Hand-over note after Tuesday's visit

The customer is a young mapping company with forestry and pipeline contracts signed and no aircraft yet. They need a hybrid survey drone. It takes off and lands upright on electric rotors, then cruises on its wings with a petrol engine. The first few must be with their crews this season. After that they expect to take 60 a year.

What they asked for:

- Payload of 6 kg, looking straight down. Their first camera weighs 1.1 kg. Its body is 90 x 100 mm and 75 mm high, over a lens 60 mm in diameter and 60 mm long, with four M4 holes on 68 x 78 mm.
- Four hours in the air on one filling, at 80 km/h or faster.
- Two minutes of hover at a stretch. Their lift supply and chargers are 44.4 V.
- One stopped lift motor must not mean a lost aircraft.
- Their operating permission ends at 60 kg at take-off. They would like 38 kg with the camera and no fuel, for carrying over rough ground.
- Wingspan under 5.5 m, for their barn door. Taken apart, every piece lies on a van floor 2.4 m long. Two people rig it in 20 minutes, with no loose leads to plug in.
- Touchdown at up to 1 m/s with some drift, on rough grass. Gusts and pull-ups to 2.5 g. Air from 0 to 40 °C, often standing in full sun.
- Petrol and its vapour must be kept apart from the electrics.

They can pay about €45,000 without the camera. That leaves roughly €9,000 for everything we make ourselves, and moulds have to pay for themselves at 60 a year.

We would build it in our own light fabrication shop. We lay no fibre laminate, and nobody is free for long hand finishing.

## Design

**What the flight asks for**

I start from 54 kg at take-off, or 530 N: about 43.7 kg with the camera, 5.5 kg of petrol and the rest of the 6 kg payload. A wing 390 mm deep at the root and 260 mm at the tip, over a 5.0 m span, has about 1.52 m². At 25 m/s the dynamic pressure is 383 Pa, so the lift coefficient is 530 / (383 x 1.52) = 0.91. That is high, but a smaller coefficient needs more wing or more speed.

Taking a glide ratio of 10, drag is 53 N and useful power 1.3 kW. With 65% propeller efficiency and 0.3 kW for the alternator, the engine gives about 2.3 kW. At 0.5 kg/kWh that burns 1.2 kg an hour, so a 7.5 litre tank lasts about 4.7 hours.

**Lift when a motor stops**

Tilting rotors would save motors, but they put a moving joint in the path of every take-off. Four large fixed rotors are simpler, but one stopped motor leaves a corner with no lift. Eight rotors on eight arms solve that and add structure. I put eight 660 mm rotors in four coaxial pairs, on two booms.

Hover takes 2.8 N m a motor at 4,400 rpm, against a rating of 3 N m. At 5,400 rpm thrust rises by (5,400 / 4,400)² = 1.5, and I count on 1.45 times the weight. If one motor stops, its partner can give about 110 N. The opposite corner is held to the same, and the other two pairs give about 190 N each. That makes 600 N against 530. If both rotors of a pair turned the same way, the two full pairs would then turn the aircraft. With the heading held, all four corners would come down to about 110 N, and 440 N carries only 45 kg. So the two rotors of each pair turn opposite ways, and a full pair turns nothing. In the corner opposite the stopped motor, the autopilot runs only the rotor that turns against the one left over.

The rotors stand upright. A lean of 4° outward would help them to yaw the aircraft, but with a motor stopped the two full pairs pull 160 N more than the other two, and would turn it with 160 x 0.68 x sin 4° = 7.6 N m. Slowing one rotor in each full pair to hold that costs about 80 N, and the 520 N left are too few. Without the lean, yaw in hover comes from the motors' torque alone: four at 4.2 N m against four at 1.4 give 11 N m.

The booms stand 780 mm from the middle. The pusher's radius is 280 mm and a lift rotor's is 330 mm, so about 170 mm remains between their tips in plan. The tail is an inverted V that joins both booms and needs no separate fins.

**Booms that must not ring**

The rotors turn at 66 to 90 Hz, and their two blades excite at twice that. A motor station twisting on its boom has to sit between the two. The spine is a 50 x 1.2 mm tube of 6061, with a torsional stiffness of 2,850 N m². Over the 638 mm from the front saddle to the front motors, with an inertia of 0.009 kg m², that gives 112 Hz. A 40 mm tube of the same wall has half the stiffness and comes to 79 Hz, inside the running range. So 40 mm tube is used only behind the rear motors, where it carries the tail.

Hard yaw leaves that range. At 1.4 N m a rotor turns at 4,400 x √(1.4 / 2.8) = 3,100 rpm, or 52 Hz. Its blades then excite at 104 Hz, and pass through the 112 Hz on the way.

**A wing that comes apart**

A one-piece wing is lighter, but it won't go in the van. The wings slide onto a 25 mm square 7075 bar that crosses the fuselage. At 2.5 g each side lifts about 590 N, acting 1.05 m outside the bar's bolt. That is 620 N m, less 180 for the weight of wing and boom. At the bolt hole, the bar's weakest section, 440 N m / 1.92 cm³ = 230 MPa, under half its yield. Where the bar ends, the 30 x 2.3 mm wing spar takes about 300 N m on 2.19 cm³: 137 MPa, half the yield of 6061.

The booms also try to twist the wing. A 60 x 35 x 1 mm aluminium box along the spar helps it take that moment to the root.

**Skins without laminate**

Carbon sandwich would be the light answer, but we can't lay it, and buying it in would spend the €9,000 early. Injection moulds for panels 1.7 m long would never pay at 60 a year. I use thermoformed polycarbonate: 1.5 mm on the fuselage, 1 mm elsewhere. Each half is widest at its seam and leans in by 2° on fuselage and booms, so it leaves a one-sided tool. One lower boom skin and one upper tail skin each serve both sides, which saves two tools.

A 1 mm skin buckles easily, so rigid foam webs stand about every 40 mm between the wing's skins, and further apart in the tips. Ribs and frames are laser-cut plywood. Winglets, tail ends and hatches are small and double-curved, so they are printed in nylon and need no mould.

Polycarbonate grows 1.6 mm a metre more than aluminium over 35 K. Each wing is therefore bonded to its spar only beside the boom, and the other ribs slide. Its root end moves 0.56 x 1.6 = 0.9 mm, into a 1 mm gap.

**Petrol beside 500 amps**

The tank sits near the main spar, so that burning fuel hardly moves the balance. The batteries go in the nose against the engine's weight. The tank gets a bay of its own between two closed bulkheads, with plywood walls and roofs and sealed seams. All power leads run outside it. The tank's hatch is also the drip tray, with drain and vent slots.

The feed hose has to cross the rear electrics bay to reach the engine, and a bare one could leak onto charger and relay. So it runs in one unbroken length through a 10 mm aluminium tube, open to the tank's bay and sealed round the hose at the firewall. In slow cruise the chord stands some 7° nose-up, and a level tube would hold a leak at the firewall. This one rises 78 mm over 348, or 12.6°. Its holes in bulkhead and firewall are drilled aslant.

Two 22 Ah packs in series give 44.4 V. Hover draws 270 A, so they last 22 / 270 h = 4.9 minutes. A two-minute hover uses 400 Wh, which the 250 W charger puts back in 1.6 hours of cruise.

**Moving surfaces and the engine**

At 35 m/s an aileron 700 x 66 mm needs at most 0.3 x 750 x 0.7 x 0.066² = 0.7 N m. The servo is rated at 2.5 N m and drives it one to one through equal 24 mm arms. The ruddervators are half as long, and the throttle uses the same servo. The bought 70 cc flat twin gives 6.5 N m at 7,000 rpm, or 4.8 kW, twice the cruise need. It drives the pusher directly and stands on four rubber mounts.

**Landing**

Two 7075 bows carry the aircraft and keep the pusher 125 mm off the floor. I estimate 148 N m on a bow from a drifting touchdown. Two bearers share it: 74 N m on a section 10 x 16 mm is 173 MPa, a third of its yield.

**Rigging and service**

The plywood skeleton is bonded first, then the shells. Tank, camera and power switching go in afterwards through three belly hatches, and come out the same way. The batteries lie under the nose cover. In the field the wings, tips and tail slide on and the booms come up from below. Together they take twelve screws. Plugs at the wing roots, booms and tail mate as the pieces close.

**Check against the brief**

- Payload 6 kg: the structure is sized for it; to be tested in flight. Looking straight down: missed in slow cruise. The camera is fixed square to the wing's chord. At a lift coefficient of 0.91, about 0.1 per degree and 2° of help from the camber, the chord flies some 7° nose-up, and the camera looks that much ahead. Its plate must be tilted to bring the lens back by that angle; the room around it has to be worked out, for the camera passes the deck with only 4 mm to spare, and its plate the hatch's rim with 2 mm.
- Four hours at 80 km/h: 4.7 hours at 90 km/h on paper; to be tested.
- Two minutes of hover at 44.4 V: the packs hold 4.9 minutes; heating of leads and controllers to be tested.
- One stopped motor: not shown. With the heading held, the rotors give 2 x 190 + 2 x 110 = 600 N at best. A balance point 25 mm off their middle costs 530 x 25 / 683 = 19 N, and 581 N is under a tenth above 530. The motors also bear such power for only a minute. Thrusts must be measured on a bench, and the descent fitted into that minute. Whether the rest is enough to steer a landing is to be tested.
- Under 60 kg at take-off: met at an estimated 54 kg, to be confirmed on the scales.
- 38 kg without fuel: missed, at about 43.7 kg. That is the price of polycarbonate and aluminium instead of laminate. Whether it will do, carried in pieces, is a question for the customer.
- Span under 5.5 m: met, 5.0 m.
- Van floor 2.4 m: met. The longest piece is a boom, 2.13 m with its front rotors parked lengthwise.
- Rigging in 20 minutes: to be tested. No loose leads: met, as long as the batteries stay in the fuselage.
- Touchdown at 1 m/s: not shown for the bows. Their bending across the bolt holes has to be worked out, then tested. The legs are not meant for a drop with the rotors cut.
- 2.5 g: the main spars stand at about half their yield; a proof load is to be tested.
- 0 to 40 °C in sun: not shown. The gaps allow for 35 K, or 55 °C after bonding at 20 °C, and skins in full sun can get hotter. How hot has to be calculated, and the gaps widened to suit; to be tested.
- Petrol apart from electrics: met on paper for liquid. The tank and every fuel joint in the fuselage lie in the sealed bay, where the only electrical part is an intrinsically safe level sender. The feed hose crosses the rear electrics bay in a fuel-tight tube, closed at the firewall. In slow cruise the tube still rises toward it by 12.6 - 7 = 5.6°, so that a leak drains into the tank's bay. The seals are to be tested. Vapour is still open: the rear bay takes in air 76 mm behind the tank's vent, and a 36 mm hole in the firewall opens it to the engine. If vapour can get in, running or standing, inlets and hole must change.
- Price: not costed. Formed skins, laser-cut plywood, stock tube and shared tools serve it. Our own pieces against €9,000, the tools at 60 a year and a date for the first few must be worked out before release.

Four more weak spots remain. Stall at full mass is near 21 m/s if the wing reaches a coefficient of 1.3, so 25 m/s leaves a margin of only 1.2; the stall must be measured before the cruise speed is set. And I estimate the balance point at 970 to 1,020 mm behind the nose, with the neutral point near 1,060, which is further aft than usual; both must be confirmed before the first flight. Then, 11 N m is little yaw against a side wind on the tail. In hover the autopilot therefore lets the nose turn into the wind; how much wind and gust it can take is to be tested. Last, hard yaw slows four rotors until their blades excite the motor stations at the 112 Hz at which these twist. At 43.7 kg, four motors at 2.9 N m against four at 1.6 are enough for that, or 5 N m of yaw. The autopilot still needs a rule that keeps rotors from staying near 56 Hz. How hard the booms then ring is to be tested.

The model that follows still lacks the camera's tilt. I won't release it without that.

design.py (build123d, millimetres) builds the pieces and their assembly, and ends with product, the parts list, where each made piece names the folder of its shop programs. Its other words: bodies: what moves as one, the first standing still; joins: how the copies of a body hold; joints: a tree, each at 0 in the pose drawn; loops: pins that close a linkage; cables: drawn only; order: each copy with the way it comes from, and how far; show: about six seconds of the product at work; carries: the load of its use; yearly: how many are made in a year; spec: the ratings, loads, sizes and flows of such a product; drives: what moves each axis; tools: tool points with their payload; balances: it walks, flies, swims or balances. Part 1 of 5:

FILE: design.py
"""Hybrid VTOL fixed-wing survey drone: eight lift rotors, a petrol pusher, twin booms and an inverted-V tail.

x runs aft from the nose, y to the right wing, z up.
"""

import math
from bisect import bisect
from functools import cache
from itertools import accumulate

from build123d import *


SIDES = (-1, 1)  # left, right
BOND, RAIL_BOND = 0.15, 0.1  # glue line under a skin, and at the corners of a rail
# Over 35 K a skin grows 1.6 mm a metre more than its spar. So each panel is bonded to its spar at one station only, and its other ribs slide
GROWTH = 1.5  # room for that at a free end
SEAM = 0.09  # each skin stops this far from its parting plane
SLIP, FIT = 0.2, 0.3  # play in a drilled hole, and in one that is cut by laser
DRAFT, OVERRUN = 2, 3  # a half body leans in by DRAFT, and starts OVERRUN beyond its parting plane
PLY, RIB, DECK, FIREWALL = 6, 3, 4, 9  # plywood, all of it varnished
CLEAR = {3: 3.4, 4: 4.5, 5: 5.5, 6: 6.6}  # clearance holes
PITCH = {3: 0.5, 4: 0.7, 5: 0.8, 6: 1}
SPACER_D, SPACER_L = 14, 12

# Wing. Its chord plane is z = 0 of the fuselage too
SPAN, INCIDENCE, DIHEDRAL, WING_HEIGHT = 5000, 2, 1, 436
ROOT_Y, JOINT_Y, TIP_Y, PANEL_GAP = 220, 1890, 2300, 1
ROOT_NOSE, ROOT_CHORD, TIP_NOSE, TIP_CHORD = 810, 390, 862, 260
WING_FOIL, TAIL_FOIL = (0.14, 0.02), (0.10, 0)  # thickness and camber, as shares of the chord
SKIN, EDGE = 1.0, 0.3  # a trailing edge is 2 x (skin + EDGE) thick
# span, height, cant, leading edge, chord
WINGLET = [(2300, 0, 0, 862, 260), (2340, 3, 12, 877, 247), (2385, 19, 32, 932, 198), (2430, 56, 44, 1003, 141), (2472, 99, 47, 1084, 83), (2498, 129, 48, 1164, 24)]
# span, and how far the root fairing reaches before and behind the wing
FAIRING = [(110, 40, 190), (140, 24, 112), (170, 11, 46), (195, 4, 13), (ROOT_Y, 2, 2), (ROOT_Y + 25, 2, 2)]
SPAR_X, SPAR_Z, SPAR, SPAR_WALL, FILLER_L = 950, 6.3, 30, 2.3, 16
JOINER, JOINER_DEPTH, TIP_DEPTH, TIP_WALL, WINGLET_DEPTH = 25, 300, 200, 1, 30
REAR_SPAR_X, REAR_SPAR_Z, REAR_SPAR, REAR_SPAR_END = 1095, 3.9, 15, 810
DOWEL_D, DOWEL_L, DOWEL_OUT = 10, 40, 12
LOCK_Y = 245
TONGUE_X, TONGUE_Z, TONGUE, TONGUE_FROM, TONGUE_TO = 1015, 5.3, 12, 1864, 1930
TONGUE_LOCK = JOINT_Y - PANEL_GAP / 2 - PLY - 0.5 - SPACER_D / 2  # the spacer on the tongue stands just behind the joint rib
BOOM_Y, BOOM_SEAT, SEAT_WINDOW = 779, (25, 18), (27, 20, 2)  # a boom is bolted against a block under each spar
PLUG_X, PLUG_Z, PLUG, PLUG_NOSE, PLUG_FLOAT = 1030, 6, (64, 18, 22), (56, 12, 8), 0.8  # 4 power and 20 small pins
BOOM_PLUG_Z = -16  # mouth of the socket over each boom
PLUG_OUTLET, OUTLET_UP = (4, 11), 2  # the leads of a boom's plug leave at both ends: length and height of each outlet
RIB_STEP = (PLUG[1] + PLY) / 2 + BOND
SOCKET_REACH = RIB_STEP + PLY  # of the outlet in the flank of a boom's socket
SERVO_LEAD_X, RIB_SLOT = 988, (36, 12)  # ways for the leads through the boom's ribs
# station, thickness
WING_RIBS = [(ROOT_Y + PANEL_GAP + PLY / 2, PLY), (BOOM_Y - RIB_STEP, PLY), (BOOM_Y + RIB_STEP, PLY), (JOINT_Y - (PANEL_GAP + PLY) / 2, PLY)]
TIP_RIBS = [(JOINT_Y + (PANEL_GAP + PLY) / 2, PLY), (1925, RIB), (2110, RIB), (TIP_Y - PLY / 2, PLY)]
TORQUE_BOX, TORQUE_WALL = (60, 35), 1  # bonded along the spar's front, it takes a boom's pitching moment to the root
TORQUE_X, TORQUE_Z = SPAR_X - (SPAR + TORQUE_BOX[0]) / 2 - BOND, SPAR_Z + (SPAR - TORQUE_BOX[1]) / 2
# Webs of rigid foam stand between the skins and are bonded to both, so that no loaded strip of skin is free over more than about 40
FOAM, FOAM_BRIDGE, CAP_X, WEB_CLEAR = 4, 6, 920, 300  # a web crosses a rib by a bridge; those behind the root's plug start at WEB_CLEAR
WEBS = {"inner": (872, 968, 1008, 1052, 1105, 1148), "outer": (887, 930, 970, 1014, 1058, 1105), "tip": (925, 970, 1032)}
NOSE_ROD, NOSE_ROD_Z, TAIL_NOSE_ROD = 8, 0.5, 4  # both skins are bonded to it, behind their seam

# Control surfaces: hinge to trailing edge, the skins' edge before the hinge, and the linkage
FLAP_CHORD, FLAP_COVE, FLAP_WALL, FLAP_PLAY, HINGE_D = 66, 5, 1.0, 0.9, 3
AILERON_Y, AILERON_L, AILERON_R, AILERON_Z = 1500, 700, 10.7, 3.5
AILERON_RIBS = [-1, -0.5, 0.5, 1]  # shares of half its length
HINGE_EYE, HINGE_SLOT, HINGE_SLOT_X = 9, (24, RIB + 2 * FLAP_PLAY), -4  # the two inner ribs reach into slots in the aileron's nose
WEB_X = -19  # front of the web that closes the aileron's cove
RUDDERVATOR_L, RUDDERVATOR_R = 350, 8
AILERON_THROW, RUDDERVATOR_THROW, THROTTLE_THROW = 20, 25, 37.5
ARM, ARM_T, ARM_END, PUSHROD = 24, 3, 9, 87
BALL_D, BALL_L, LINK_L, LINK_THREAD = 6, 7, 18, 8
PUSHROD_L = PUSHROD - 2 * (LINK_L - LINK_THREAD)
HORN_TAB, HORN_SLOT, HORN_SLOT_X, HORN_SLOT_FLOOR = 18, (21.2, 3.2), 14, 2
SERVO, SERVO_AXIS, SERVO_HOLES, SERVO_BELOW = (40, 20), 10, (48, 10), 27  # standard servo, 25-tooth spline
ARM_PLANE, ARM_SLOT, COVE_R, THROTTLE_T = 14.5, (30, 6), 2, 3
# A surface's servo is screwed to a cover in the lower skin, and comes out with it
SERVO_COVER, SERVO_COVER_T, SERVO_COVER_GAP, SERVO_COVER_SCREWS = (64, 70, 5), 1.6, 0.4, (48, 60)
WELL_X, WELL_Y = SERVO_AXIS - PUSHROD, 19  # the cover's middle, from the hinge and from the arm
WELL_MOUTH, WELL_RIM, WELL_T, WELL_CURB, WELL_POST, PILOT, TAPPING_L = (60, 50), 9, 2, (70, 72, 6), 9, 2.3, 13

# Fuselage: x, half width, bottom, top, fullness
HULL = [(0, 2, -113, -107, 2), (4, 12, -129, -99, 2), (12, 22, -144, -88, 2.1), (30, 38, -162, -65, 2.3), (80, 68, -180, -22, 2.5), (160, 104, -194, 28, 2.6),
        (260, 136, -200, 66, 2.6), (380, 160, -200, 86, 2.6), (500, 174, -195, 82, 2.6), (620, 180, -187, 70, 2.6), (800, 182, -176, 54, 2.6),
        (1000, 180, -168, 57, 2.6), (1200, 164, -155, 69, 2.6), (1380, 136, -128, 78, 2.6), (1500, 112, -104, 79, 2.6), (1580, 95, -87, 79, 2.6)]
HULL_WALL, HULL_END, BLEND_R, BLEND_X = 1.5, 1470, 3, (806, 1262)
CAP = [(0, 0), (12, 3), (23, 9), (31, 18), (36, 32)]  # length behind the shells, and how far it has drawn in
CAP_WALL, CAP_FLANGE, CAP_MOUTH = 2, 9, (124, 116)
COVER_END, COVER_SLOPE, COVER_GAP = 624, 10, 0.8  # the nose cover's seam meets the chord plane at COVER_END
LUG_X, LUG, LUG_SCREW = (185, 585), (26, 38, 9), 10  # length, height, depth; the screw above the seam
# top (1) or belly (-1), from and to x
HATCHES = {"rear": (1, (1221, 1420), (115, 103)), "camera": (-1, (438, 584), (62, 62)), "power": (-1, (668, 774), (114, 114)), "tank": (-1, (799, 1115), (124, 124))}
HATCH_R, HATCH_GAP, LEDGE, LEDGE_T, BELLY_LEDGE_T = 20, 0.5, 8, 4, 2
HATCH_SCREWS = [(x, s * y) for x, y in ((1232, 98), (1409, 86)) for s in SIDES]
BELLY_SCREWS = {name: [(x, s * y) for x in xs for s in SIDES] for name, xs, y in (("camera", (456, 566), 56), ("power", (678, 764), 102), ("tank", (806, 1108), 80))}
DRAIN, BAY_VENTS, BAY_VENT = (818, 0, 8), [(x, y) for x in (865, 1045) for y in (-22, 0, 22)], (60, 6)  # in the tank's hatch
FILLER_AT, FILLER_NECK, VENT, VENT_D, HATCH_BOSS = (1096, -14), 12, (1096, 14), 8, (20, 0.3, 3)  # each in a flat boss of that hatch: diameter, and how far out and in
AIR_INLETS, AIR_INLET_D = [(x, -38) for x in (1172, 1198, 1224)], 20  # of the rear bay: x and z on the right flank, away from the fuel's drain and vent
MASTER_AT, MASTER_NECK, MASTER = (704, -43), 22, (36, 33)  # the master switch, on the right flank: its body's width and depth
# Rails lie behind the seams of the shells, half in each: from and to x, and how far they hang below the seam; width and thickness. The first lies behind the nose cover's seam
HULL_RAILS, HULL_RAIL, COVER_LIP = {"Cover rail": (202, 568, 1.5), "Middle rail": (634, 783, 2.5), "Rear rail": (1273, 1460, 1)}, (5, FIREWALL), (10, 8, 160)
ANTENNA_X, ANTENNA_D, ANTENNA_H, ANTENNA_STUD = (672, 959), 40, 11, 8
SWITCHES, SWITCH_NECK, SWITCH_TAG = [(716, -134), (742, -134)], 7, 3.5  # arming, ignition
GROMMET_X, GROMMET_Z, GROMMET_NECK = 1429, 16, 13.8
PITOT_Z, PITOT_D, PITOT_OUT, NOSE_BLOCK = -121, 6, 85, 36
STATIC_X, PITOT_END, STATIC_NIPPLE = -40, 56, (44, 12)  # its ring of static holes, its end, and the place and length of its side nipple
# x: floor of the opening, its half width there, and the frame's top if it is open. Two closed bulkheads shut the tank in
KEEL_Z, REAR_DECK_Z = -146, -84
FRAMES = {196: (KEEL_Z, 94, KEEL_Z), 420: (KEEL_Z, 94, -42), 627: (-118, 104, None), 784: None, 1124: None, 1266: (REAR_DECK_Z, 100, 20)}
NOSE_FRAME, BATTERY_FRAME, LEG_FRAME, TANK_FRAME, WING_FRAME, REAR_FRAME = FRAMES
OPENING_TOP, TENON, MORTISE = 34, 50, 6.5
LANE_Z, LANE_SLOT, WING_LEAD_WAY = 25, (204, 22), (142, -86, 26)  # ways for the leads through the bulkheads, stopped with sealant after wiring
LONGERON_Y, LONGERON_Z = 120, (-70, SPAR_Z - JOINER / 2 - SLIP)
BRACKET, BRACKET_T, BRACKET_L, BRACKET_HOLE, BRACKET_PITCH = 30, 3, 44, 18, 26
# The tank's bay is walled off from all leads and sockets and from the PC shell, by plywood and nylon whose seams are sealed with polysulphide
TANK, TANK_R, TANK_KEEL_R, TANK_WALL, TANK_X, CLUNK, CLUNK_X = (266, 224, 140), 12, 30, 3, 956, (16, 24), 865  # 7.5 litres
STOPPER_AT, STOPPER_D, SENDER_AT, SENDER_HOLE, SENDER = (32, 0), 25, (110, 23), 14, (22, 8, 8)  # from the tank's middle; the sender's head, its height, and its probe
WALL_LAP, HOOD_X, HOOD, HOOD_WALL, HOOD_FLANGE = 12, (970, 1117), (72, 11, 6), 1.5, 6  # the hood's width, height and corners
SHELF, SHELF_Z, SHELF_TENON, SHELF_NOTCH = 33, -100, 20, (16, 44)
CRADLE, CRADLE_Y, CRADLE_SCREWS = (296, 20, 1.5), 45, 285
TANK_PAD, PAD_X, PAD_Y, PAD_SQUEEZE, SIDE_PAD_T, SIDE_PAD_Z = (100, 25), (878, 1030), 85, 1, 10, -56
BAY_BUSHES, BAY_BUSH_D = [(26, -20)], 8  # y and z in the rear bulkhead; the sender's lead is sealed into it
# The feed hose crosses the rear bay in a tube: diameter, wall and length; its open end in the tank's bay, and its way to the firewall, where it is sealed round the hose.
# It rises by 12.6 degrees, so that a leak drains back into the tank's bay even with the nose 7 degrees up
HOSE_TUBE, HOSE_FROM, HOSE_RUN = (10, 1, 365), (1120, 108, -20), (348, -78, 78)
STRAP, STRAP_T = 25, 1.5
LIFT_PACK, SYSTEM_PACK, PACK_R, PACK_X, PACK_Y, SYSTEM_X, KEEL_NOSE = (206, 91, 64), (150, 46, 42), 4, 311, 47.5, 161, (126, 70)
PACK_SOCKETS, PACK_SOCKET = {LIFT_PACK: [(89, -10), (89, 10), (-89, 0)], SYSTEM_PACK: [(-61, 0)]}, (16, 10)  # minus, plus and data
PACK_STRAPS = {LIFT_PACK: 100, SYSTEM_PACK: 70}  # how far apart its two straps lie
CAMERA_X, CAMERA, LENS_D, LENS_L, PORT_D = 511, (90, 100, 75), 60, 60, 76
CAMERA_PLATE, CAMERA_HOLES, CAMERA_SCREWS, CAMERA_PLAY, DAMPER = (126, 94, 2), (68, 78), (113, 60), 4, (15, 20, 6)  # a damper's diameter, height and stud
TRAY, TRAY_X, TRAY_HOLES, TRAY_POST = (178, 188), 509, (154, 172), (8, 112)  # it lifts straight out, before the cover's lip
BOARD, BOARD_Y, BOARD_HOLES, STANDOFF = (120, 56, 1.6), {"Servo board": -64, "Avionics board": -5}, (112, 48), 10
# where each plug stands on its board
BOARD_PLUGS = {"Servo board": {"primary": (-46, -10), "backup": (-46, 10), "left": (41, -15), "throttle": (53, 0), "right": (41, 15)},
               "Avionics board": {"primary": (-52, -10), "backup": (-52, 10), "left": (50, -10), "right": (50, 10), "throttle": (36, -20), "autopilot": (-6, 20), "rail 1": (22, 21), "rail 2": (36, 21)}}
POWER_X, DECK_SLOT = 721, (652, 16, 190)  # the lift current is switched on a deck of its own, over its hatch; x and size of its way for leads
# length, width, height, deck, x, y, turn, cooling fins, studs apart
UNITS = {"Autopilot": (84, 44, 28, "tray", 479, 58, 0, 0, 0), "Radio": (64, 44, 18, "tray", 558, 58, 0, 5, 0), "Rangefinder": (52, 30, 26, "keel", 607, 0, 90, 0, 0),
         "Shunt": (84, 32, 30, "power", POWER_X, -74, 0, 0, 60), "Fuse": (84, 40, 56, "power", POWER_X, -12, 0, 0, 60), "Contactor": (66, 56, 56, "power", POWER_X, 62, 0, 0, 28),
         "Power unit": (100, 76, 36, "rear", 1196, -58, 0, 8, 0), "Charger": (100, 60, 30, "rear", 1196, 66, 0, 6, 0), "Ignition": (70, 50, 26, "rear", 1356, -40, 0, 0, 0),
         "Backup regulator": (66, 44, 24, "rear", 1340, 44, 0, 5, 0), "Starter relay": (44, 30, 30, "rear", 1404, 20, 90, 0, 0), "CAN isolator": (22, 40, 12, "tray", 434, -20, 0, 0, 0)}
TAB_W, TAB_T, TEE_NUT = 12, 3, (5.2, 13, 1)  # a unit's feet; barrel, flange and its thickness
FINDER_PORT = 24

# Legs
LEG_T, LEG_WIDE, FOOT_WIDE, TRACK = 10, 38, 27, 670
KNEE_R, KNEE_ANGLE, HIP_R = 125, 62, 100
# Each bow is bolted under two bearers, which pass under its frame and reach forward into the next one. A landing with drift at 1 m/s gives 148 N m a bow:
# 175 MPa in the bearers and 9 MPa in their mortises, and the seats stay shut up to 175 N m
BEARER_Y, BEARER_FOOT, BEARER_BEAM, BEARER_RISER, LEG_BOLTS = 60, 29, (16, 8), (10, 25), 20  # the beam's depth at root and tip; the riser's width and its screw's height
BEARER_FRAMES, LEG_SLOT = {LEG_FRAME: BATTERY_FRAME, REAR_FRAME: WING_FRAME}, (41, 13, 3.2)
LEGS = {LEG_FRAME: (-188, 52), REAR_FRAME: (-149, 64)}  # frame: top of the bow, upright length of its foot

# Booms: x, half width, bottom, top, fullness
BOOM = [(222, 2, -2, 2, 2), (225, 10, -10, 8, 2), (233, 19, -19, 16, 2.1), (248, 30, -28, 26, 2.3), (277, 41, -38, 37, 2.5), (312, 46, -41, 40, 2.5), (370, 39, -40, 35, 2.5),
        (440, 33, -35, 31, 2.5), (510, 32, -34, 30, 2.5), (720, 32, -34, 30, 2.5), (770, 32, -34, 34, 2.5), (810, 32, -34, 43, 2.5), (845, 32, -34, 56, 2.5),
        (890, 32, -34, 67, 2.5), (1000, 32, -34, 70, 2.5), (1110, 32, -34, 69, 2.5), (1180, 32, -34, 54, 2.5), (1250, 32, -34, 39, 2.5), (1330, 32, -34, 30, 2.5),
        (1460, 32, -34, 30, 2.5), (1550, 34, -36, 35, 2.5), (1620, 41, -40, 43, 2.5), (1678, 46, -42, 47, 2.5), (1740, 41, -36, 42, 2.5), (1820, 31, -28, 33, 2.4),
        (1930, 26, -25, 27, 2.2), (2000, 24.5, -24.5, 24.5, 2.2), (2070, 24.5, -24.5, 24.5, 2.2)]
BOOM_WALL, BOOM_END, PYLON_GAP = 1.0, 2040, 0.7
FRONT_X, REAR_X = 312, 1678
POSTS = {FRONT_X: (-41, 41), REAR_X: (-42, 48)}  # lower and upper end
POST_D, POST_WALL, POST_SCREW = 70, 2, 5
# A round spine carries both motor posts. They twist on it at about 110 Hz, between once a turn of the rotors (66 to 90 Hz) and twice (132 to 180), except in hard yaw, which slows four rotors to 52 Hz.
# A thinner one goes on to the tail: diameter, wall, from and to x
SPINE, TAIL_SPINE, SPINE_TENON, REDUCER_WALL, REDUCER_LAND = (50, 1.2, 272, 1735), (40, 1.2, 1747, 2026), 12, 2, 3
SADDLE, SADDLE_D, SADDLE_TOP, SADDLE_WAY, SADDLE_PIN = (24, 28), 55, 47, (20.4, 35), 4  # length and width of its head; width and roof of its way for leads
HOLDER_WALL, HOLDER_ARM, HOLDER_TOP, HOLDER_GAP = 3, 27, 41, 12  # heights from the spine's axis; its floor is open over the spine's crest
CONTROLLER, CONTROLLER_BOSS, PHASE_SLOT, PHASE_Y = (52, 12), (19.7, 6.5), (18, 6), 16  # a round controller lies under each motor's plate
# A boom's skins are bonded to its spigot only. Their formers slide on the spine, and their holes for the posts are slots
FORMERS, FORMER_WIDE, POST_SLOTS = {-1: (540, 850, 1190, 1430), 1: (540, 1430)}, 26, {FRONT_X: 76, REAR_X: 72}
# Rails lie behind the skins' seam. The lower motors' leads cross it in the gaps between them
CROSSINGS, RAIL_GAP, BOOM_RAIL = (730, 1300), 60, (2.5, PLY)
BOOM_RAILS = {"Front boom rail": (240, CROSSINGS[0] - RAIL_GAP / 2), "Middle boom rail": (CROSSINGS[0] + RAIL_GAP / 2, CROSSINGS[1] - RAIL_GAP / 2), "Rear boom rail": (CROSSINGS[1] + RAIL_GAP / 2, 2010)}
LEAD_HOLE, LEAD_X = 20, (FRONT_X + 66, REAR_X - 66)
TAIL_LEAD_X, TAIL_LEAD_TURN = 1605, 65  # the tail's lead enters the spine in the rear pod, so far round from the top that bending hardly loads the hole
COUPLING_X, SPIGOT_D, SPIGOT_END, TAIL_PLUG = 2064, 40, 2110, (30, 16, 20, 10)
TAIL_FLANGE, PEG_R, PEG_D, PEG_L = (38, 2), 17.3, 2.5, 4  # each half of the tail's connector stops on its flange, and a peg clocks it
LATCH, LATCH_SCREWS, LATCH_DOWN = (2043, 2095, 20, 1.5), (2052, 2085), 25

# Lift motors and rotors
MOTOR_D, MOTOR_H, MOTOR_BASE, MOTOR_PCD, MOTOR_SHAFT = 73, 40, 7, 40, 12  # base: 4 x M4
MOTOR_BEARING, BEARING_Z, STATOR_TEETH = (12, 24, 6), (1, 24), 24  # 6901
PLATE_T, PLATE_FLOOR, PLATE_SPIGOT, PLATE_CUP, PLATE_BORE = 6, 7, 10, 54, 20
AIR_WAY = (20, 5)  # four channels in a motor's plate feed the cooling holes in its base, and one takes the controller's leads
ROTOR_HUB, ROTOR_PCD, PILOT_D, CLAMP_D, CLAMP_T = 9, 23, 10, 32, 2  # hub: 4 x M3
# radius, chord, thickness, blade angle, and how much of an aerofoil the section is
ROTOR = [(0, 36, 12, 0, 0), (16, 35, 12, 3, 0), (42, 35, 9, 17, 0.2), (75, 49, 7, 21, 0.4), (115, 58, 6, 18, 0.4), (165, 56, 5, 14, 0.4),
         (220, 46, 4.5, 11, 0.4), (280, 33, 3.5, 9, 0.4), (312, 24, 3, 8, 0.4), (330, 12, 2, 8, 0.4)]
# name: side, x, upper (1) or lower (-1), way of turning seen from above, angle of the blades from x. The two of a pair turn opposite ways
ROTORS = {"left front upper": (-1, FRONT_X, 1, -1, 18), "left front lower": (-1, FRONT_X, -1, 1, -2), "left rear upper": (-1, REAR_X, 1, 1, 98), "left rear lower": (-1, REAR_X, -1, -1, 100),
          "right front upper": (1, FRONT_X, 1, 1, -32), "right front lower": (1, FRONT_X, -1, -1, -9), "right rear upper": (1, REAR_X, 1, -1, 76), "right rear lower": (1, REAR_X, -1, 1, 20)}

# Tail: stations run along a panel from the boom's axis
TAIL_SLOPE, TAIL_NOSE, TAIL_CHORD = 36, 2136, 297
PANEL_FROM, PANEL_TO, TAIL_CORNER = 80, 852, 892
PANEL_MID, PANEL_HALF = (PANEL_FROM + PANEL_TO) / 2, (PANEL_TO - PANEL_FROM) / 2
TAIL_HINGE = TAIL_NOSE + TAIL_CHORD - FLAP_CHORD
RUDDERVATOR_Y = RUDDERVATOR_L / 2 + FLAP_PLAY + RIB / 2
TAIL_RIBS = [-PANEL_HALF + RIB / 2, -2 * RUDDERVATOR_Y, 0, 2 * RUDDERVATOR_Y, PANEL_HALF - RIB / 2]
TAIL_SPARS, TAIL_SPAR_WALL, TAIL_SPAR_ENDS, APEX_LOCK = {2206: 16, 2338: 12}, 1, (-10, 892), 870  # x: diameter
TAIL_WIRE_X, TAIL_WIRE_HOLE = 2174, 12
COMPASS, COMPASS_X = (26, 20, 8), 2244  # on the top rib of the right panel, far from the lift current
POD_D, POD_FROM, POD_TO, POD_WALL, SLEEVE_END, PRINT_WALL = 49, 2134, 2462, 2, 2148, 1.6

# Engine, from its mounting face
ENGINE_HOLES, ISOLATOR = 80, (25, 30)  # 4 x M6
ENGINE_X = HULL_END + ISOLATOR[1]
CRANKCASE, CRANK_D, ENGINE_NOSE, HUB_X = (136, 68, 72), 20, 152, 188
CYLINDER_X, CYLINDER_D, CYLINDER_BORE, CYLINDER_TOP, FINS = {-1: 58, 1: 74}, 46, 38, 104, (76, 68, 7, 8)
THROTTLE_X, THROTTLE_Y, THROTTLE_Z, NIPPLE_X = 118, -27, 62, 24
BRACKET_SCREWS, BRACKET_FOOT = [(22, 6), (60, 6)], 16
FILTER_AT, FILTER = (48, 28, 94), (18, 30, 8)  # the fuel filter's diameter, length and nipples
PUSHER = [(0, 52, 27, 0, 0), (20, 46, 27, 0, 0), (44, 34, 20, 12, 0.1), (70, 33, 14, 25, 0.3), (105, 39, 10, 23, 0.4), (145, 44, 8, 18, 0.4),
          (195, 40, 6.5, 14, 0.4), (240, 31, 5.5, 11, 0.4), (266, 22, 4.5, 10, 0.4), (280, 12, 3.5, 10, 0.4)]
PUSHER_HUB, PUSHER_PCD, CRUSH_D, CRUSH_T = 22, 30, 44, 4  # hub: 6 x M5
LAST_HOSE, BUSH_D = (1492, 30, 62), 12  # where the fuel hose leaves the rear cap; the bushes in the firewall


def sin(degrees):
    return math.sin(math.radians(degrees))


def cos(degrees):
    return math.cos(math.radians(degrees))


def tan(degrees):
    return math.tan(math.radians(degrees))


def block(x0, x1, y0, y1, z0, z1):
    return Solid.make_box(abs(x1 - x0), abs(y1 - y0), abs(z1 - z0), Plane((min(x0, x1), min(y0, y1), min(z0, z1))))


def rod(d, a, b):
    a, b = Vector(a), Vector(b)
    return Solid.make_cylinder(d / 2, (b - a).length, Plane(a, z_dir=b - a))


def bore(place, d, depth=6):
    """A hole along a place's z, so far to each side."""
    return place * Rot(0, 0, 90) * rod(d, (0, 0, -depth), (0, 0, depth))


def corners(length, width):
    return [(a * length / 2, b * width / 2) for a in SIDES for b in SIDES]


def circle_of(d, count, start=0):
    return [(d / 2 * cos(start + 360 * k / count), d / 2 * sin(start + 360 * k / count)) for k in range(count)]


def both_sides(half):
    """An outline that is symmetric about the sketch's y axis, from its right half."""
    return [*half, *((-a, b) for a, b in reversed(half))]


def spline(points, **more):
    return Edge.make_spline([Vector(p) for p in points], parameters=list(range(len(points) + bool(more.get("periodic")))), **more)


def closed(curve):
    return Wire([curve, Edge.make_line(curve @ 1, curve @ 0)])


ON_TOP = (Align.CENTER, Align.CENTER, Align.MIN)
UNDER = (Align.CENTER, Align.CENTER, Align.MAX)
FLIP = Rot(180, 0, 0)


# ================================================================ Outer forms

def blend(rows, count, grade=1.0):
    """Rows at gentle steps, on curves that pass through the given ones and never overshoot them."""
    steps = [math.hypot(b[0] - a[0], max(abs(v - u) for u, v in zip(a[1:4], b[1:4]))) for a, b in zip(rows, rows[1:])]
    rates = [[(v - u) / h for u, v in zip(a, b)] for a, b, h in zip(rows, rows[1:], steps)]
    slopes = [rates[0], *([2 * p * q / (p + q) if p * q > 0 else 0 for p, q in zip(a, b)] for a, b in zip(rates, rates[1:])), rates[-1]]
    run, out = [0, *accumulate(steps)], []
    for i in range(count):
        s = run[-1] * (i / (count - 1)) ** grade
        k = min(bisect(run, s) - 1, len(steps) - 1)
        t, h = (s - run[k]) / steps[k], steps[k]
        out.append([(1 + 2 * t) * (1 - t) ** 2 * a + t * (1 - t) ** 2 * h * p + t * t * (3 - 2 * t) * b + t * t * (t - 1) * h * q
                    for a, b, p, q in zip(rows[k], rows[k + 1], slopes[k], slopes[k + 1])])
    return out


def inset_rows(rows, inset):
    """The rows of the surface that lies so far inside."""
    out = []
    for k, (x, half, low, high, n) in enumerate(rows):
        a, b = rows[max(k - 1, 0)], rows[min(k + 1, len(rows) - 1)]
        slopes = [way * (b[i] - a[i]) / (b[0] - a[0]) for i, way in ((1, 1), (2, -1), (3, 1))]
        shift = inset * math.sin(sum(map(math.atan, slopes)) / 3)
        less = [inset * math.hypot(1, m) - m * shift for m in slopes]
        out.append((x + shift, half - less[0], low + less[1], high - less[2], n))
    return out


def seam_z(x):
    """Height of the fuselage's parting line, which is also its widest line."""
    return min(x - COVER_END, 0) * tan(COVER_SLOPE)


@cache
def hull_rows(inset=0.0, count=46):
    return [(*row, seam_z(row[0])) for row in inset_rows(blend(HULL, count, 1.5), inset)]


@cache
def boom_rows(inset=0.0, count=76):
    return [(*row, 0) for row in inset_rows(blend(BOOM, count, 1.3), inset)]


def row_at(rows, x):
    k = bisect([row[0] for row in rows], x)
    share = (x - rows[k - 1][0]) / (rows[k][0] - rows[k - 1][0])
    return [u + (v - u) * share for u, v in zip(rows[k - 1], rows[k])]


def on_boom(x, face):
    """The place on a boom's crest (1) or keel (-1), with z outward."""
    z, before, behind = (row_at(boom_rows(), x + step)[3 if face > 0 else 2] for step in (0, -5, 5))
    return Plane((x, 0, z), z_dir=(face * (before - behind), 0, face * 10)).location


def arch(row, side, count=14):
    """Half a section, from beyond the parting line over the top (side 1) or the bottom (side -1)."""
    x, half, low, high, n, mid = row
    foot = mid - side * OVERRUN
    rise = (high if side > 0 else low) - foot
    lean = min(tan(DRAFT) * abs(rise), half / 2)
    ups = [(cos(k * 0.9), sin(k * 0.9) ** (2 / n) if 0 < k < 200 else 0) for k in range(201)]
    fine = [((half - lean * up) * math.copysign(abs(out) ** (2 / n), out), foot + rise * up) for out, up in ups]
    run = [0, *accumulate(map(math.dist, fine, fine[1:]))]
    rows = [(s, *p) for s, p in zip(run, fine)]
    points = [fine[0], *(row_at(rows, run[-1] * k / count)[1:] for k in range(1, count)), fine[-1]]
    return spline([(x, y, z) for y, z in points], tangents=[Vector(0, -lean, way * rise).normalized() * run[-1] / count for way in (1, -1)], scale=False)


def half_body(rows, side):
    return Solid.make_loft([closed(arch(row, side)) for row in rows])


def ring(row):
    """A whole section, drawn flat: its y along x and its z along y."""
    halves = [[edge.position_at(OVERRUN + (edge.length - 2 * OVERRUN) * k / 28, PositionMode.LENGTH) for k in range(29)] for edge in (arch(row, side) for side in SIDES)]
    half, mid = min(points[0].Y for points in halves), row[5]
    return Wire([spline([(half, mid), *((p.Y, p.Z) for p in points[1:-1]), (-half, mid)]) for points in halves])


def plate_row(rows, x, thick):
    """The largest section that a plate from x on has room for."""
    a, b = row_at(rows, x), row_at(rows, x + thick)
    return x, min(a[1], b[1]), max(a[2], b[2]), min(a[3], b[3]), a[4], a[5]


def breadth(row, z):
    """Half the width of a section, so far above its parting line."""
    side = math.copysign(1, z)
    curve = arch(row, side)
    return row_at([(side * (point.Z - row[5]), point.Y) for point in (curve @ (k / 200) for k in range(60))], abs(z))[1]


@cache
def hull(side, inset=0.0):
    return half_body(hull_rows(inset), side)


@cache
def boom(side, inset=0.0):
    return half_body(boom_rows(inset), side)


def hull_side(side, gap=SEAM, end=HULL_END, half=ROOT_Y):
    """All that lies above or below the fuselage's parting line."""
    line = [(-20, seam_z(-20) + side * gap), (COVER_END, side * gap), (end, side * gap), (end, side * 300), (-20, side * 300)]
    return Solid.extrude(Face(Wire.make_polygon([(x, -half, z) for x, z in line])), (0, 2 * half, 0))


@cache
def on_hull(side, start, way):
    """The place where a line from outside meets the fuselage, with z along its normal."""
    hits = hull(side).find_intersection_points(Axis(start, way))
    point, normal = min(hits, key=lambda hit: (hit[0] - Vector(start)).length)
    return Plane(point, z_dir=normal, x_dir=normal.cross(Vector(1, 0, 0)).cross(normal)).location


def on_back(x, y):
    return on_hull(1, (x, y, 200), (0, 0, -1))


def on_belly(x, y):
    return on_hull(-1, (x, y, -300), (0, 0, 1))


def on_flank(x, side, z):
    return on_hull(1, (x, side * 300, z), (0, -side, 0))


def under_flank(x, z):
    """On the right, below the parting line."""
    return on_hull(-1, (x, 300, z), (0, -1, 0))


def belly_z(x, y, inset):
    """Height of the surface that lies so far inside the belly."""
    curve = arch(row_at(hull_rows(inset, 400), x), -1)
    return row_at([(point.Y, point.Z) for point in (curve @ (k / 200) for k in range(101, 10, -1))], y)[1]


def foil_point(u, chord, foil, skin=SKIN, inset=0.0):
    """(x, z) on an aerofoil: u is -1 under the trailing edge, 0 at the nose and 1 over the trailing edge."""
    def on(u):
        s = u * u
        half = 5 * foil[0] * chord * (0.2969 * abs(u) - 0.126 * s - 0.3516 * s ** 2 + 0.2843 * s ** 3 - 0.1036 * s ** 4) + (skin + EDGE) * s
        return s * (chord - skin), math.copysign(half, u) + 4 * foil[1] * chord * s * (1 - s) * (1.2 - 0.45 * s)
    (x, z), (x0, z0), (x1, z1) = on(u), on(u - 1e-4), on(u + 1e-4)
    step = math.hypot(x1 - x0, z1 - z0)
    return x + inset * (z1 - z0) / step, z - inset * (x1 - x0) / step


def foil_z(x, side, nose, chord, foil):
    return foil_point(side * math.sqrt((x - nose) / (chord - SKIN)), chord, foil)[1]


def shares(stop):
    return [math.sqrt(stop) * k / 14 for k in range(-14, 15)]


def foil_wire(nose, chord, foil, skin=SKIN, inset=0.0, stop=1.0):
    """An aerofoil in the XZ plane with its nose at x = nose; a hollow one ends at the share stop of the chord."""
    points = [(nose + x, 0, z) for x, z in (foil_point(u, chord, foil, skin, inset) for u in shares(stop))]
    if inset:
        return closed(spline(points))
    return Wire([spline(points), spline([points[-1], (nose + chord, 0, 0), points[0]])])


def wing_plan(y):
    """Leading edge and chord at a station of the span."""
    share = (y - ROOT_Y) / (TIP_Y - ROOT_Y)
    return ROOT_NOSE + (TIP_NOSE - ROOT_NOSE) * share, ROOT_CHORD + (TIP_CHORD - ROOT_CHORD) * share


def wing_body(side, y0, y1, inset=0.0):
    return Solid.make_loft([Pos(0, side * y, 0) * foil_wire(*wing_plan(y), WING_FOIL, inset=inset) for y in (y0, y1)], ruled=True)


def tail_wire(inset=0.0, stop=1.0, mitre=0):
    return foil_wire(TAIL_NOSE, TAIL_CHORD, (TAIL_FOIL[0] / cos(mitre), 0), inset=inset, stop=stop)


def tail_body(y0, y1, inset=0.0, stop=1.0):
    return Solid.make_loft([Pos(0, y, 0) * tail_wire(inset, stop) for y in (y0, y1)], ruled=True)


def fairing_section(before, behind):
    """Leading edge, chord and aerofoil of the root fairing, which swells a little toward the fuselage."""
    chord = ROOT_CHORD + before + behind
    return ROOT_NOSE - before, chord, [v * (ROOT_CHORD + 3 * before) / chord for v in WING_FOIL]


@cache
def fairing(side, inset=0.0):
    return Solid.make_loft([Pos(0, side * y, 0) * foil_wire(*fairing_section(*more), HULL_WALL, inset) for y, *more in FAIRING])


def winglet_body(inset=0.0, stop=1.0):
    return Solid.make_loft([Pos(0, y, z) * Rot(cant, 0, 0) * foil_wire(nose, chord, WING_FOIL, inset=min(inset, chord / 60), stop=stop) for y, z, cant, nose, chord in WINGLET])


def propeller_body(rows, hand):
    """Two blades along y in one sweep through the hub. It pulls toward +z when it turns about hand x z."""
    half, wires = blend(rows, 16), []
    for way, (r, chord, thick, angle, foil) in [*((-1, row) for row in half[:0:-1]), *((1, row) for row in half)]:
        lead = -way * hand
        points = [(chord / 2 * cos(t), 0, thick / 2 * (sin(t) * (1 + foil * lead * cos(t)) + foil * (sin(t) ** 2 - 0.5))) for t in range(90, 450, 30)]
        wires.append(Pos(0, way * r, 0) * Rot(0, -lead * angle, 0) * Wire([spline(points, periodic=True)]))
    return Solid.make_loft(wires)


def leg_x(frame):
    return frame + PLY + BEARER_RISER[0]


def leg_path(frame):
    """Height of a bow's centre line, and the lengths of its foot, its slope and half its flat top."""
    top, foot = LEGS[frame]
    height = top - LEG_T / 2 + (WING_HEIGHT - (leg_x(frame) - ROOT_NOSE) * sin(INCIDENCE)) / cos(INCIDENCE)
    slope = (height - foot - KNEE_R * sin(KNEE_ANGLE) - HIP_R * (1 - sin(KNEE_ANGLE))) / cos(KNEE_ANGLE)
    flat = TRACK / 2 - KNEE_R * (1 - cos(KNEE_ANGLE)) - slope * sin(KNEE_ANGLE) - HIP_R * cos(KNEE_ANGLE)
    return height, foot, slope, flat


# ================================================================ Frames of reference

AIR = Pos(ROOT_NOSE, 0, WING_HEIGHT) * Rot(0, INCIDENCE, 0) * Pos(-ROOT_NOSE, 0, 0)
COVER = Pos(COVER_END, 0, 0) * Rot(0, -COVER_SLOPE, 0)  # in AIR
RAISED = {s: Pos(0, s * ROOT_Y, 0) * Rot(s * DIHEDRAL, 0, 0) * Pos(0, -s * ROOT_Y, 0) for s in SIDES}  # in AIR
WING = {s: AIR * RAISED[s] for s in SIDES}
ACROSS, ALONG = Plane.YZ.location, Plane.XZ.location  # a flat piece as a frame, and as a rib

SWEEP = math.degrees(math.atan((ROOT_NOSE + ROOT_CHORD - TIP_NOSE - TIP_CHORD) / (TIP_Y - ROOT_Y)))  # of the trailing edge
AILERON_X = sum(wing_plan(AILERON_Y)) - FLAP_CHORD
AILERON = {s: Pos(AILERON_X, s * AILERON_Y, AILERON_Z) * Rot(0, 0, s * SWEEP) for s in SIDES}  # in WING, on the hinge
AILERON_DROOP = math.degrees(math.atan(AILERON_Z / FLAP_CHORD))
AILERON_BAY = AILERON_L / 2 + FLAP_PLAY

SEATS = [(SPAR_X, SPAR_Z - SPAR / 2 - SPACER_L), (REAR_SPAR_X, REAR_SPAR_Z - REAR_SPAR / 2 - SPACER_L)]  # of the saddles, in WING
SADDLES = {s: [WING[s] * Pos(x, s * BOOM_Y, z) * Rot(0, -INCIDENCE, 0) * Pos(0, 0, -SADDLE_TOP) for x, z in SEATS] for s in SIDES}
SADDLE_X = [place.position.X for place in SADDLES[1]]
AXIS_Y, AXIS_Z = tuple(SADDLES[1][0].position)[1:]
BOOMS = {s: Pos(0, s * AXIS_Y, AXIS_Z) for s in SIDES}  # upright, and so are their rotors
PYLON = {s: Pos(0, s * AXIS_Y, AXIS_Z) * Rot(s * DIHEDRAL, 0, 0) for s in SIDES}  # on a boom's axis, square to the wing
TAIL_LEAD_AT = Pos(TAIL_LEAD_X, 0, 0) * Rot(TAIL_LEAD_TURN, 0, 0) * Pos(0, 0, SPINE[0] / 2)  # in PYLON
PLUG_SEAT = BOOM_PLUG_Z - SLIP - PLUG[2]
BOOM_PLUG = {s: WING[s] * Pos(PLUG_X, s * BOOM_Y, PLUG_SEAT + PLUG[2]) for s in SIDES}

POD = {s: Pos(0, s * AXIS_Y, AXIS_Z) * Rot(90 + s * (90 - TAIL_SLOPE), 0, 0) for s in SIDES}  # y runs up the panel
APEX = Pos(0, 0, AXIS_Z + TAIL_CORNER * sin(TAIL_SLOPE))


def on_panel(side, station):
    """A place on a tail panel's chord plane, with y to the right and z outward."""
    return Pos(0, side * (AXIS_Y - station * cos(TAIL_SLOPE)), AXIS_Z + station * sin(TAIL_SLOPE)) * Rot(-side * TAIL_SLOPE, 0, 0)


PANEL = {s: on_panel(s, PANEL_MID) for s in SIDES}
ENGINE = AIR * Pos(ENGINE_X, 0, 0)
KEEL_TOP, REAR_DECK_TOP = KEEL_Z + DECK, REAR_DECK_Z + DECK
TRAY_Z = KEEL_TOP + TRAY_POST[1]
BAR_Z = LONGERON_Z[1]  # underside of the power deck and of the tank's roofs
TANK_TOP = BAR_Z - FOAM + PAD_SQUEEZE
TANK_Z, BAY_X = TANK_TOP - TANK[2] / 2, (TANK_FRAME + DECK + BOND, WING_FRAME - BOND)
HOSE_WAY = Plane(HOSE_FROM, z_dir=HOSE_RUN).location  # in AIR, with z along the hose's tube
PACKS = [*((LIFT_PACK, Pos(PACK_X, s * PACK_Y, 0)) for s in SIDES), (SYSTEM_PACK, Pos(SYSTEM_X, 0, 0) * Rot(0, 0, -90))]  # on the keel deck


def unit_place(name):
    """In AIR, on its deck; those of the power deck hang under it."""
    deck, x, y, turn = UNITS[name][3:7]
    return Pos(x, y, {"tray": TRAY_Z + DECK, "keel": KEEL_TOP, "rear": REAR_DECK_TOP, "power": BAR_Z}[deck]) * Rot(180 * (deck == "power"), 0, turn)


def unit_tabs(name):
    """A unit's two screws: at its ends on the keel and rear decks, elsewhere at its sides."""
    length, width, _, deck = UNITS[name][:4]
    return [(a * (length + TAB_W) / 2, 0) if deck in ("keel", "rear") else (0, a * (width + TAB_W) / 2) for a in SIDES]


def unit_holes(deck):
    return [tuple((unit_place(name) * Pos(*at)).position)[:2] for name, unit in UNITS.items() if unit[3] == deck for at in unit_tabs(name)]


SERVO_SCREWS = [(SERVO_AXIS + x, y) for x, y in corners(*SERVO_HOLES)]


# ================================================================ Fuselage

def blend_roots(body, inset=0.0):
    """Rounds the corners where the root fairings leave the fuselage."""
    room = block(*BLEND_X, -300, 300, -300, 300)
    middle = body & room
    roots = [edge for edge in middle.edges() for at in [edge @ 0.5] if FAIRING[0][0] < abs(at.Y) < ROOT_Y - 1 and SPAR_X < at.X < REAR_SPAR_X and abs(at.Z) > 5]
    return middle.fillet(BLEND_R + inset, roots) + list((body - room).solids())


def shell_half(side):
    """The fuselage with both root fairings, on one side of the parting line."""
    outer, inner = (blend_roots((hull(side, inset) & room) + [fairing(s, inset) & room for s in SIDES], inset)
                    for inset, room in ((0.0, hull_side(side)), (HULL_WALL, hull_side(side, 0, HULL_END + 5, ROOT_Y + 5))))
    return outer - inner


def hatch_outline(name, grow=0.0):
    face, (x0, x1), (front, rear) = HATCHES[name]
    outline = Wire.make_polygon([(x0 - grow, -front - grow), (x1 + grow, -rear - grow), (x1 + grow, rear + grow), (x0 - grow, front + grow)])
    return Face(outline).fillet_2d(HATCH_R + grow, outline.vertices())


def hatch_prism(name, grow=0.0):
    return Solid.extrude(Pos(0, 0, 25 if HATCHES[name][0] > 0 else -200) * hatch_outline(name, grow), (0, 0, 90))


def flank_holes():
    """Place and diameter of the holes for the cooling air and the master switch"""
    return [*((under_flank(*at), AIR_INLET_D) for at in AIR_INLETS), (under_flank(*MASTER_AT), MASTER_NECK + 0.5)]


def upright(faces):
    """Openings through the belly, from their outlines."""
    return [Solid.extrude(Pos(0, 0, -220) * face.face(), (0, 0, 120)) for face in faces]


LEG_SLOTS = [Pos(leg_x(frame), s * BEARER_Y) for frame in LEGS for s in SIDES]
LEG_WAYS = upright(place * RectangleRounded(*LEG_SLOT) for place in LEG_SLOTS)


def back_holes():
    """Place and diameter of the holes for antennas, switches and grommets."""
    return [*((on_back(x, 0), ANTENNA_STUD + 0.5) for x in ANTENNA_X), *((on_back(*at), SWITCH_NECK + SLIP) for at in SWITCHES),
            *((on_flank(GROMMET_X, s, GROMMET_Z), GROMMET_NECK + SLIP) for s in SIDES)]


def lug_screw(x, side):
    return on_flank(x, side, seam_z(x) + LUG_SCREW)


@cache
def make_belly_shell():
    with BuildPart() as shell:
        add(shell_half(-1))
        add([*LEG_WAYS, bore(Pos(*UNITS["Rangefinder"][4:6], KEEL_Z), FINDER_PORT, 60)], mode=Mode.SUBTRACT)
        add(rod(PITOT_D + SLIP, (-10, 0, PITOT_Z), (20, 0, PITOT_Z)), mode=Mode.SUBTRACT)
        add([hatch_prism(name, HATCH_GAP) for name in BELLY_SCREWS], mode=Mode.SUBTRACT)
        add([bore(place, d) for place, d in flank_holes()], mode=Mode.SUBTRACT)
    return shell.part


@cache
def make_back_shell():
    with BuildPart() as shell:
        add(shell_half(1))
        add(COVER * block(-800, 0, -300, 300, -100, 300), mode=Mode.SUBTRACT)
        add(hatch_prism("rear", HATCH_GAP), mode=Mode.SUBTRACT)
        add([bore(place, d) for place, d in back_holes()], mode=Mode.SUBTRACT)
    return shell.part


@cache
def make_nose_cover():
    """Built on its seam."""
    down = COVER.inverse()
    with BuildPart() as cover:
        add(down * hull(1))
        add(block(-700, -COVER_GAP, -200, 200, COVER_GAP - SEAM, 300), mode=Mode.INTERSECT)
        add(down * hull(1, HULL_WALL), mode=Mode.SUBTRACT)
        add([bore(down * lug_screw(x, s), CLEAR[3]) for x in LUG_X for s in SIDES], mode=Mode.SUBTRACT)
    return cover.part


LUG_FACE = HULL_WALL + 0.4  # the inserts lie this far under the outside


@cache
def make_cover_lug(x, side):
    """Bonded into the belly; its upper half is a tongue that locates the nose cover"""
    screw, (length, height, depth) = lug_screw(x, side), LUG
    seam = on_flank(x, side, seam_z(x)).position
    out = Plane(screw).z_dir
    blank = Plane(seam, x_dir=(-out.Y, out.X, 0), z_dir=(0, 0, 1)) * block(-length / 2, length / 2, -5, depth + 3, -height / 2, height / 2)
    with BuildPart() as lug:
        add(blank & Solid.make_loft([Pos(x + step, 0, 0) * ACROSS * ring(row_at(hull_rows(HULL_WALL + BOND, 400), x + step)) for step in (-30, -10, 10, 30)]))
        add(screw * rod(4, (0, 0, 0), (0, 0, -20)), mode=Mode.SUBTRACT)  # for an M3 heat-set insert
    return lug.part


@cache
def make_rear_hatch():
    with BuildPart() as hatch:
        add(hatch_prism("rear") & hull(1))
        add(hull(1, HULL_WALL), mode=Mode.SUBTRACT)
        add([bore(on_back(*at), CLEAR[3]) for at in HATCH_SCREWS], mode=Mode.SUBTRACT)
    return hatch.part


@cache
def make_hatch_ledge(x, y):
    """A quarter of the rim that is bonded under the opening, with a boss for the screw at x, y"""
    face, (x0, x1), (front, rear) = HATCHES["rear"]
    corner, middle = 44, (x0 + x1) / 2
    along, across = math.copysign(1, x - middle), math.copysign(1, y)
    opening = [(x0 + LEDGE, front - corner), (x0 + corner, front - LEDGE - 3), (x1 - corner, rear - LEDGE + 3), (x1 - LEDGE, rear - corner)]
    with BuildPart() as ledge:
        add(hatch_prism("rear", LEDGE) & block(middle + along * SLIP, middle + along * 200, across * SLIP, across * 200, 0, 200) & hull(1, HULL_WALL + BOND))
        add(hull(1, HULL_WALL + BOND + LEDGE_T), mode=Mode.SUBTRACT)
        with BuildSketch():
            Polygon(*deck_outline(opening), align=None)
        extrude(amount=100, both=True, mode=Mode.SUBTRACT)
        add(on_back(x, y) * rod(9, (0, 0, -HULL_WALL - 1.2), (0, 0, -10)))
        add(bore(on_back(x, y), 4, 12), mode=Mode.SUBTRACT)  # for an M3 heat-set insert
    return ledge.part

def hatch_holes(name):
    more = {"camera": [(CAMERA_X, 0, PORT_D)], "power": [], "tank": [DRAIN, (*FILLER_AT, FILLER_NECK + FIT), (*VENT, VENT_D)]}[name]
    return [(on_belly(x, y), d) for x, y, d in [*((*at, CLEAR[3]) for at in BELLY_SCREWS[name]), *more]]


VENT_SLOTS = upright(Pos(*at) * SlotOverall(*BAY_VENT) for at in BAY_VENTS)
LAID = {"camera": Location(), "power": Location(), "tank": Rot(45, 0, 0)}  # the largest hatch stands across the corners of the printer's chamber


@cache
def make_belly_hatch(name):
    """The camera, the tank, or fuse, contactor and shunt come out through its opening. The tank's bears petrol: it is the vented drip tray of its bay, and carries filler and vent"""
    with BuildPart() as hatch:
        add(LAID[name] * (hatch_prism(name) & hull(-1)))
        add(LAID[name] * hull(-1, HULL_WALL), mode=Mode.SUBTRACT)
        if name == "tank":
            d, out, deep = HATCH_BOSS
            add([LAID[name] * on_belly(*at) * rod(d, (0, 0, out), (0, 0, -deep)) for at in (FILLER_AT, VENT)])
            add([LAID[name] * slot for slot in VENT_SLOTS], mode=Mode.SUBTRACT)
        add([bore(LAID[name] * place, d) for place, d in hatch_holes(name)], mode=Mode.SUBTRACT)
    return hatch.part


def ledge_screws(name, side, end):
    return [(x, y) for x, y in BELLY_SCREWS[name] if side * y > 0 and end * (x - sum(HATCHES[name][1]) / 2) >= 0]


@cache
def make_belly_ledge(name, side, end):
    """One side of the rim that is bonded round a belly hatch's opening, or that side's front (-1) or rear (1) half. The tank's covers the shell from bulkhead to bulkhead"""
    middle, screws = sum(HATCHES[name][1]) / 2, ledge_screws(name, side, end)
    x0, x1 = (middle + end * SLIP, middle + end * 200) if end else (middle - 200, middle + 200)
    half = HATCHES[name][2][0] + LEDGE
    rim = block(*BAY_X, -half, half, -200, -110) if name == "tank" else hatch_prism(name, LEDGE) - LEG_WAYS
    with BuildPart() as ledge:
        add(rim - (hatch_prism(name, -LEDGE) - [on_belly(*at) * rod(12, (0, 0, 2), (0, 0, -8)) for at in screws]))
        add(block(x0, x1, side * SLIP, side * 200, -220, 0), mode=Mode.INTERSECT)
        add(hull(-1, HULL_WALL + BOND), mode=Mode.INTERSECT)
        add(hull(-1, HULL_WALL + BOND + BELLY_LEDGE_T), mode=Mode.SUBTRACT)
        add([on_belly(*at) * rod(9, (0, 0, -HULL_WALL - 1.2), (0, 0, -9)) for at in screws])
        add([bore(on_belly(*at), 4, 12) for at in screws], mode=Mode.SUBTRACT)  # for M3 heat-set inserts
    return ledge.part


@cache
def make_cover_lip(side):
    """Bonded under the back shell's front edge; the nose cover laps over it"""
    before, behind, half = COVER_LIP
    with BuildPart() as lip:
        add(COVER * block(-before, behind, side * SLIP, side * half, LEDGE, 200) & hull(1, HULL_WALL + BOND))
        add(hull(1, HULL_WALL + BOND + BELLY_LEDGE_T), mode=Mode.SUBTRACT)
    return lip.part


@cache
def make_rail(name):
    """Lies along the parting plane of the fuselage or a boom, and takes the edges of both shells"""
    in_boom = name in BOOM_RAILS
    (x0, x1, drop), (width, thick), wall = ((*BOOM_RAILS[name], 0), BOOM_RAIL, BOOM_WALL) if in_boom else (HULL_RAILS[name], HULL_RAIL, HULL_WALL)
    rows, slope = (boom_rows if in_boom else hull_rows)(wall + RAIL_BOND, 400), COVER_SLOPE * (x1 < COVER_END and not in_boom)
    steps = 32 if in_boom else 16
    edge = [((x - COVER_END) / cos(slope) if slope else x, min(breadth(row_at(rows, x - z * sin(slope)), z) for z in (thick / 2 - drop, -thick / 2 - drop)))
            for x in (x0 + (x1 - x0) * k / steps for k in range(steps + 1))]
    with BuildPart() as rail:
        with BuildSketch():
            with BuildLine():
                outer, inner = Spline(*edge), Spline(*((x, y - width) for x, y in edge))
                Line(outer @ 0, inner @ 0)
                Line(outer @ 1, inner @ 1)
            make_face()
        extrude(amount=thick / 2, both=True)
    return rail.part


def cap_body(stations):
    x, half, low, high, n, mid = row_at(hull_rows(0, 400), HULL_END)
    return Solid.make_loft([Pos(0, 0, z) * ring((x, half - less - z / 6, low + less + z / 6, high - less / 2, n, mid)) for z, less in stations])


@cache
def make_rear_cap():
    """Rounds off the fuselage behind the firewall. Its z runs aft."""
    x, half, low, high, n, mid = row_at(hull_rows(CAP_FLANGE, 400), HULL_END)
    length = CAP[-1][0]
    with BuildPart() as cap:
        add(cap_body(CAP))
        add(cap_body([(CAP_WALL + z * (1 - 2 * CAP_WALL / length), less + CAP_WALL) for z, less in CAP]), mode=Mode.SUBTRACT)
        extrude(Face(Pos(0, 0, -1) * ring((x, half, low, high, n, mid))), CAP_WALL + 2, dir=(0, 0, 1), mode=Mode.SUBTRACT)
        with BuildSketch(Plane.XY.offset(length / 2)):
            RectangleRounded(*CAP_MOUTH, 16)
        extrude(amount=length, mode=Mode.SUBTRACT)
        hose = Vector(LAST_HOSE[1], LAST_HOSE[2], LAST_HOSE[0] - HULL_END)
        add(rod(12, hose - Vector(0, 4, 8), hose + Vector(14, 32, 6)), mode=Mode.SUBTRACT)
    return cap.part


@cache
def make_nose_block():
    """Holds the pitot tube"""
    with BuildPart() as holder:
        add(hull(-1, HULL_WALL + BOND) & block(-5, NOSE_BLOCK, -9, 9, -200, PITOT_Z + 8))
        add(rod(PITOT_D + 0.3, (-10, 0, PITOT_Z), (NOSE_BLOCK + 1, 0, PITOT_Z)), mode=Mode.SUBTRACT)
    return holder.part


def frame_face(x, thick):
    return Face(ring(plate_row(hull_rows(HULL_WALL + BOND, 400), x, thick)))


def bearer_top(frame):
    return LEGS[frame][0] + BEARER_FOOT


def hose_hole(x):
    """The hole for the hose's tube in the frame at x, drilled aslant."""
    return (Pos(x, 0, 0) * ACROSS).inverse() * HOSE_WAY * rod(HOSE_TUBE[0] + 2 * BOND, (0, 0, -20), (0, 0, HOSE_TUBE[2] + 20))


def bearer_mortises(x):
    """Where the tips of the bearers of the next frame lie in the frame at x."""
    return [Pos(s * BEARER_Y, bearer_top(frame) - BEARER_BEAM[1] / 2) * Face(Wire.make_rect(LEG_T + FIT, BEARER_BEAM[1] + FIT)) for frame, ahead in BEARER_FRAMES.items() if ahead == x for s in SIDES]


@cache
def make_frame(x):
    """A fuselage frame: a deck lies in its floor or its mortise, and longerons and leg bearers in its notches"""
    floor, half, top = FRAMES[x]
    side, knee = LONGERON_Y, max(floor + DECK + 4, -100)
    with BuildPart() as frame:
        with BuildSketch():
            add(frame_face(x, PLY))
            if top is not None:
                with Locations((0, top)):
                    Rectangle(500, 300, align=(Align.CENTER, Align.MIN), mode=Mode.SUBTRACT)
            if x != NOSE_FRAME:
                low, high = LONGERON_Z[0], LONGERON_Z[1] + FIT
                Polygon(*both_sides([(half + FIT / 2, floor), (half + FIT / 2, floor + DECK), (side, knee), (side, low), (side + PLY + FIT, low), (side + PLY + FIT, high),
                                     (side, high), (side, 10), (side - 28, OPENING_TOP)]), align=None, mode=Mode.SUBTRACT)
            if x == LEG_FRAME:
                with Locations(*((s * 151, z) for s in SIDES for z in (-8, -46))):
                    Circle(13, mode=Mode.SUBTRACT)
                with Locations((0, KEEL_Z + DECK / 2)):
                    Rectangle(TENON + FIT, DECK + FIT, mode=Mode.SUBTRACT)
            if x in LEGS:
                with Locations(*((s * BEARER_Y, bearer_top(x) + BOND) for s in SIDES)):
                    Rectangle(LEG_T + FIT, 2 * BEARER_FOOT, align=(Align.CENTER, Align.MAX), mode=Mode.SUBTRACT)
                with Locations(*((s * BEARER_Y, bearer_top(x) + BEARER_RISER[1]) for s in SIDES)):
                    Circle(CLEAR[5] / 2, mode=Mode.SUBTRACT)
            if x == BATTERY_FRAME:
                add(bearer_mortises(x), mode=Mode.SUBTRACT)
        extrude(amount=PLY)
    return frame.part


@cache
def make_bulkhead(x):
    """Parts the tank's bay from the electrics before or behind it"""
    (low, high), thick = LONGERON_Z, PLY if x == WING_FRAME else DECK
    with BuildPart() as wall:
        with BuildSketch():
            add(frame_face(x, thick))
            if x == WING_FRAME:  # ears that reach the root ribs, and mortises for the rear deck and leg bearers
                with Locations((0, 3.5)):
                    Rectangle(2 * (ROOT_Y - PLY - SLIP / 2), 18)
                with Locations((0, REAR_DECK_Z + DECK / 2)):
                    Rectangle(TENON + FIT, DECK + FIT, mode=Mode.SUBTRACT)
                add(bearer_mortises(x), mode=Mode.SUBTRACT)
                with Locations(*BAY_BUSHES):
                    Circle(BAY_BUSH_D / 2, mode=Mode.SUBTRACT)
            else:
                y, z, d = WING_LEAD_WAY
                with Locations((-y, z), (y, z)):
                    Circle(d / 2, mode=Mode.SUBTRACT)
            with Locations(*((s * (LONGERON_Y + PLY / 2), (low + high) / 2) for s in SIDES)):
                Rectangle(PLY + FIT, high - low + FIT, mode=Mode.SUBTRACT)
            with Locations((0, LANE_Z)):
                SlotOverall(*LANE_SLOT, mode=Mode.SUBTRACT)
        extrude(amount=thick)
        if x == WING_FRAME:
            add(hose_hole(x), mode=Mode.SUBTRACT)
    return wall.part


FIREWALL_HOLES = [(0, 44, BUSH_D), (-10, -20, 36)]  # servo lead; alternator and pickup leads, with the cooling air
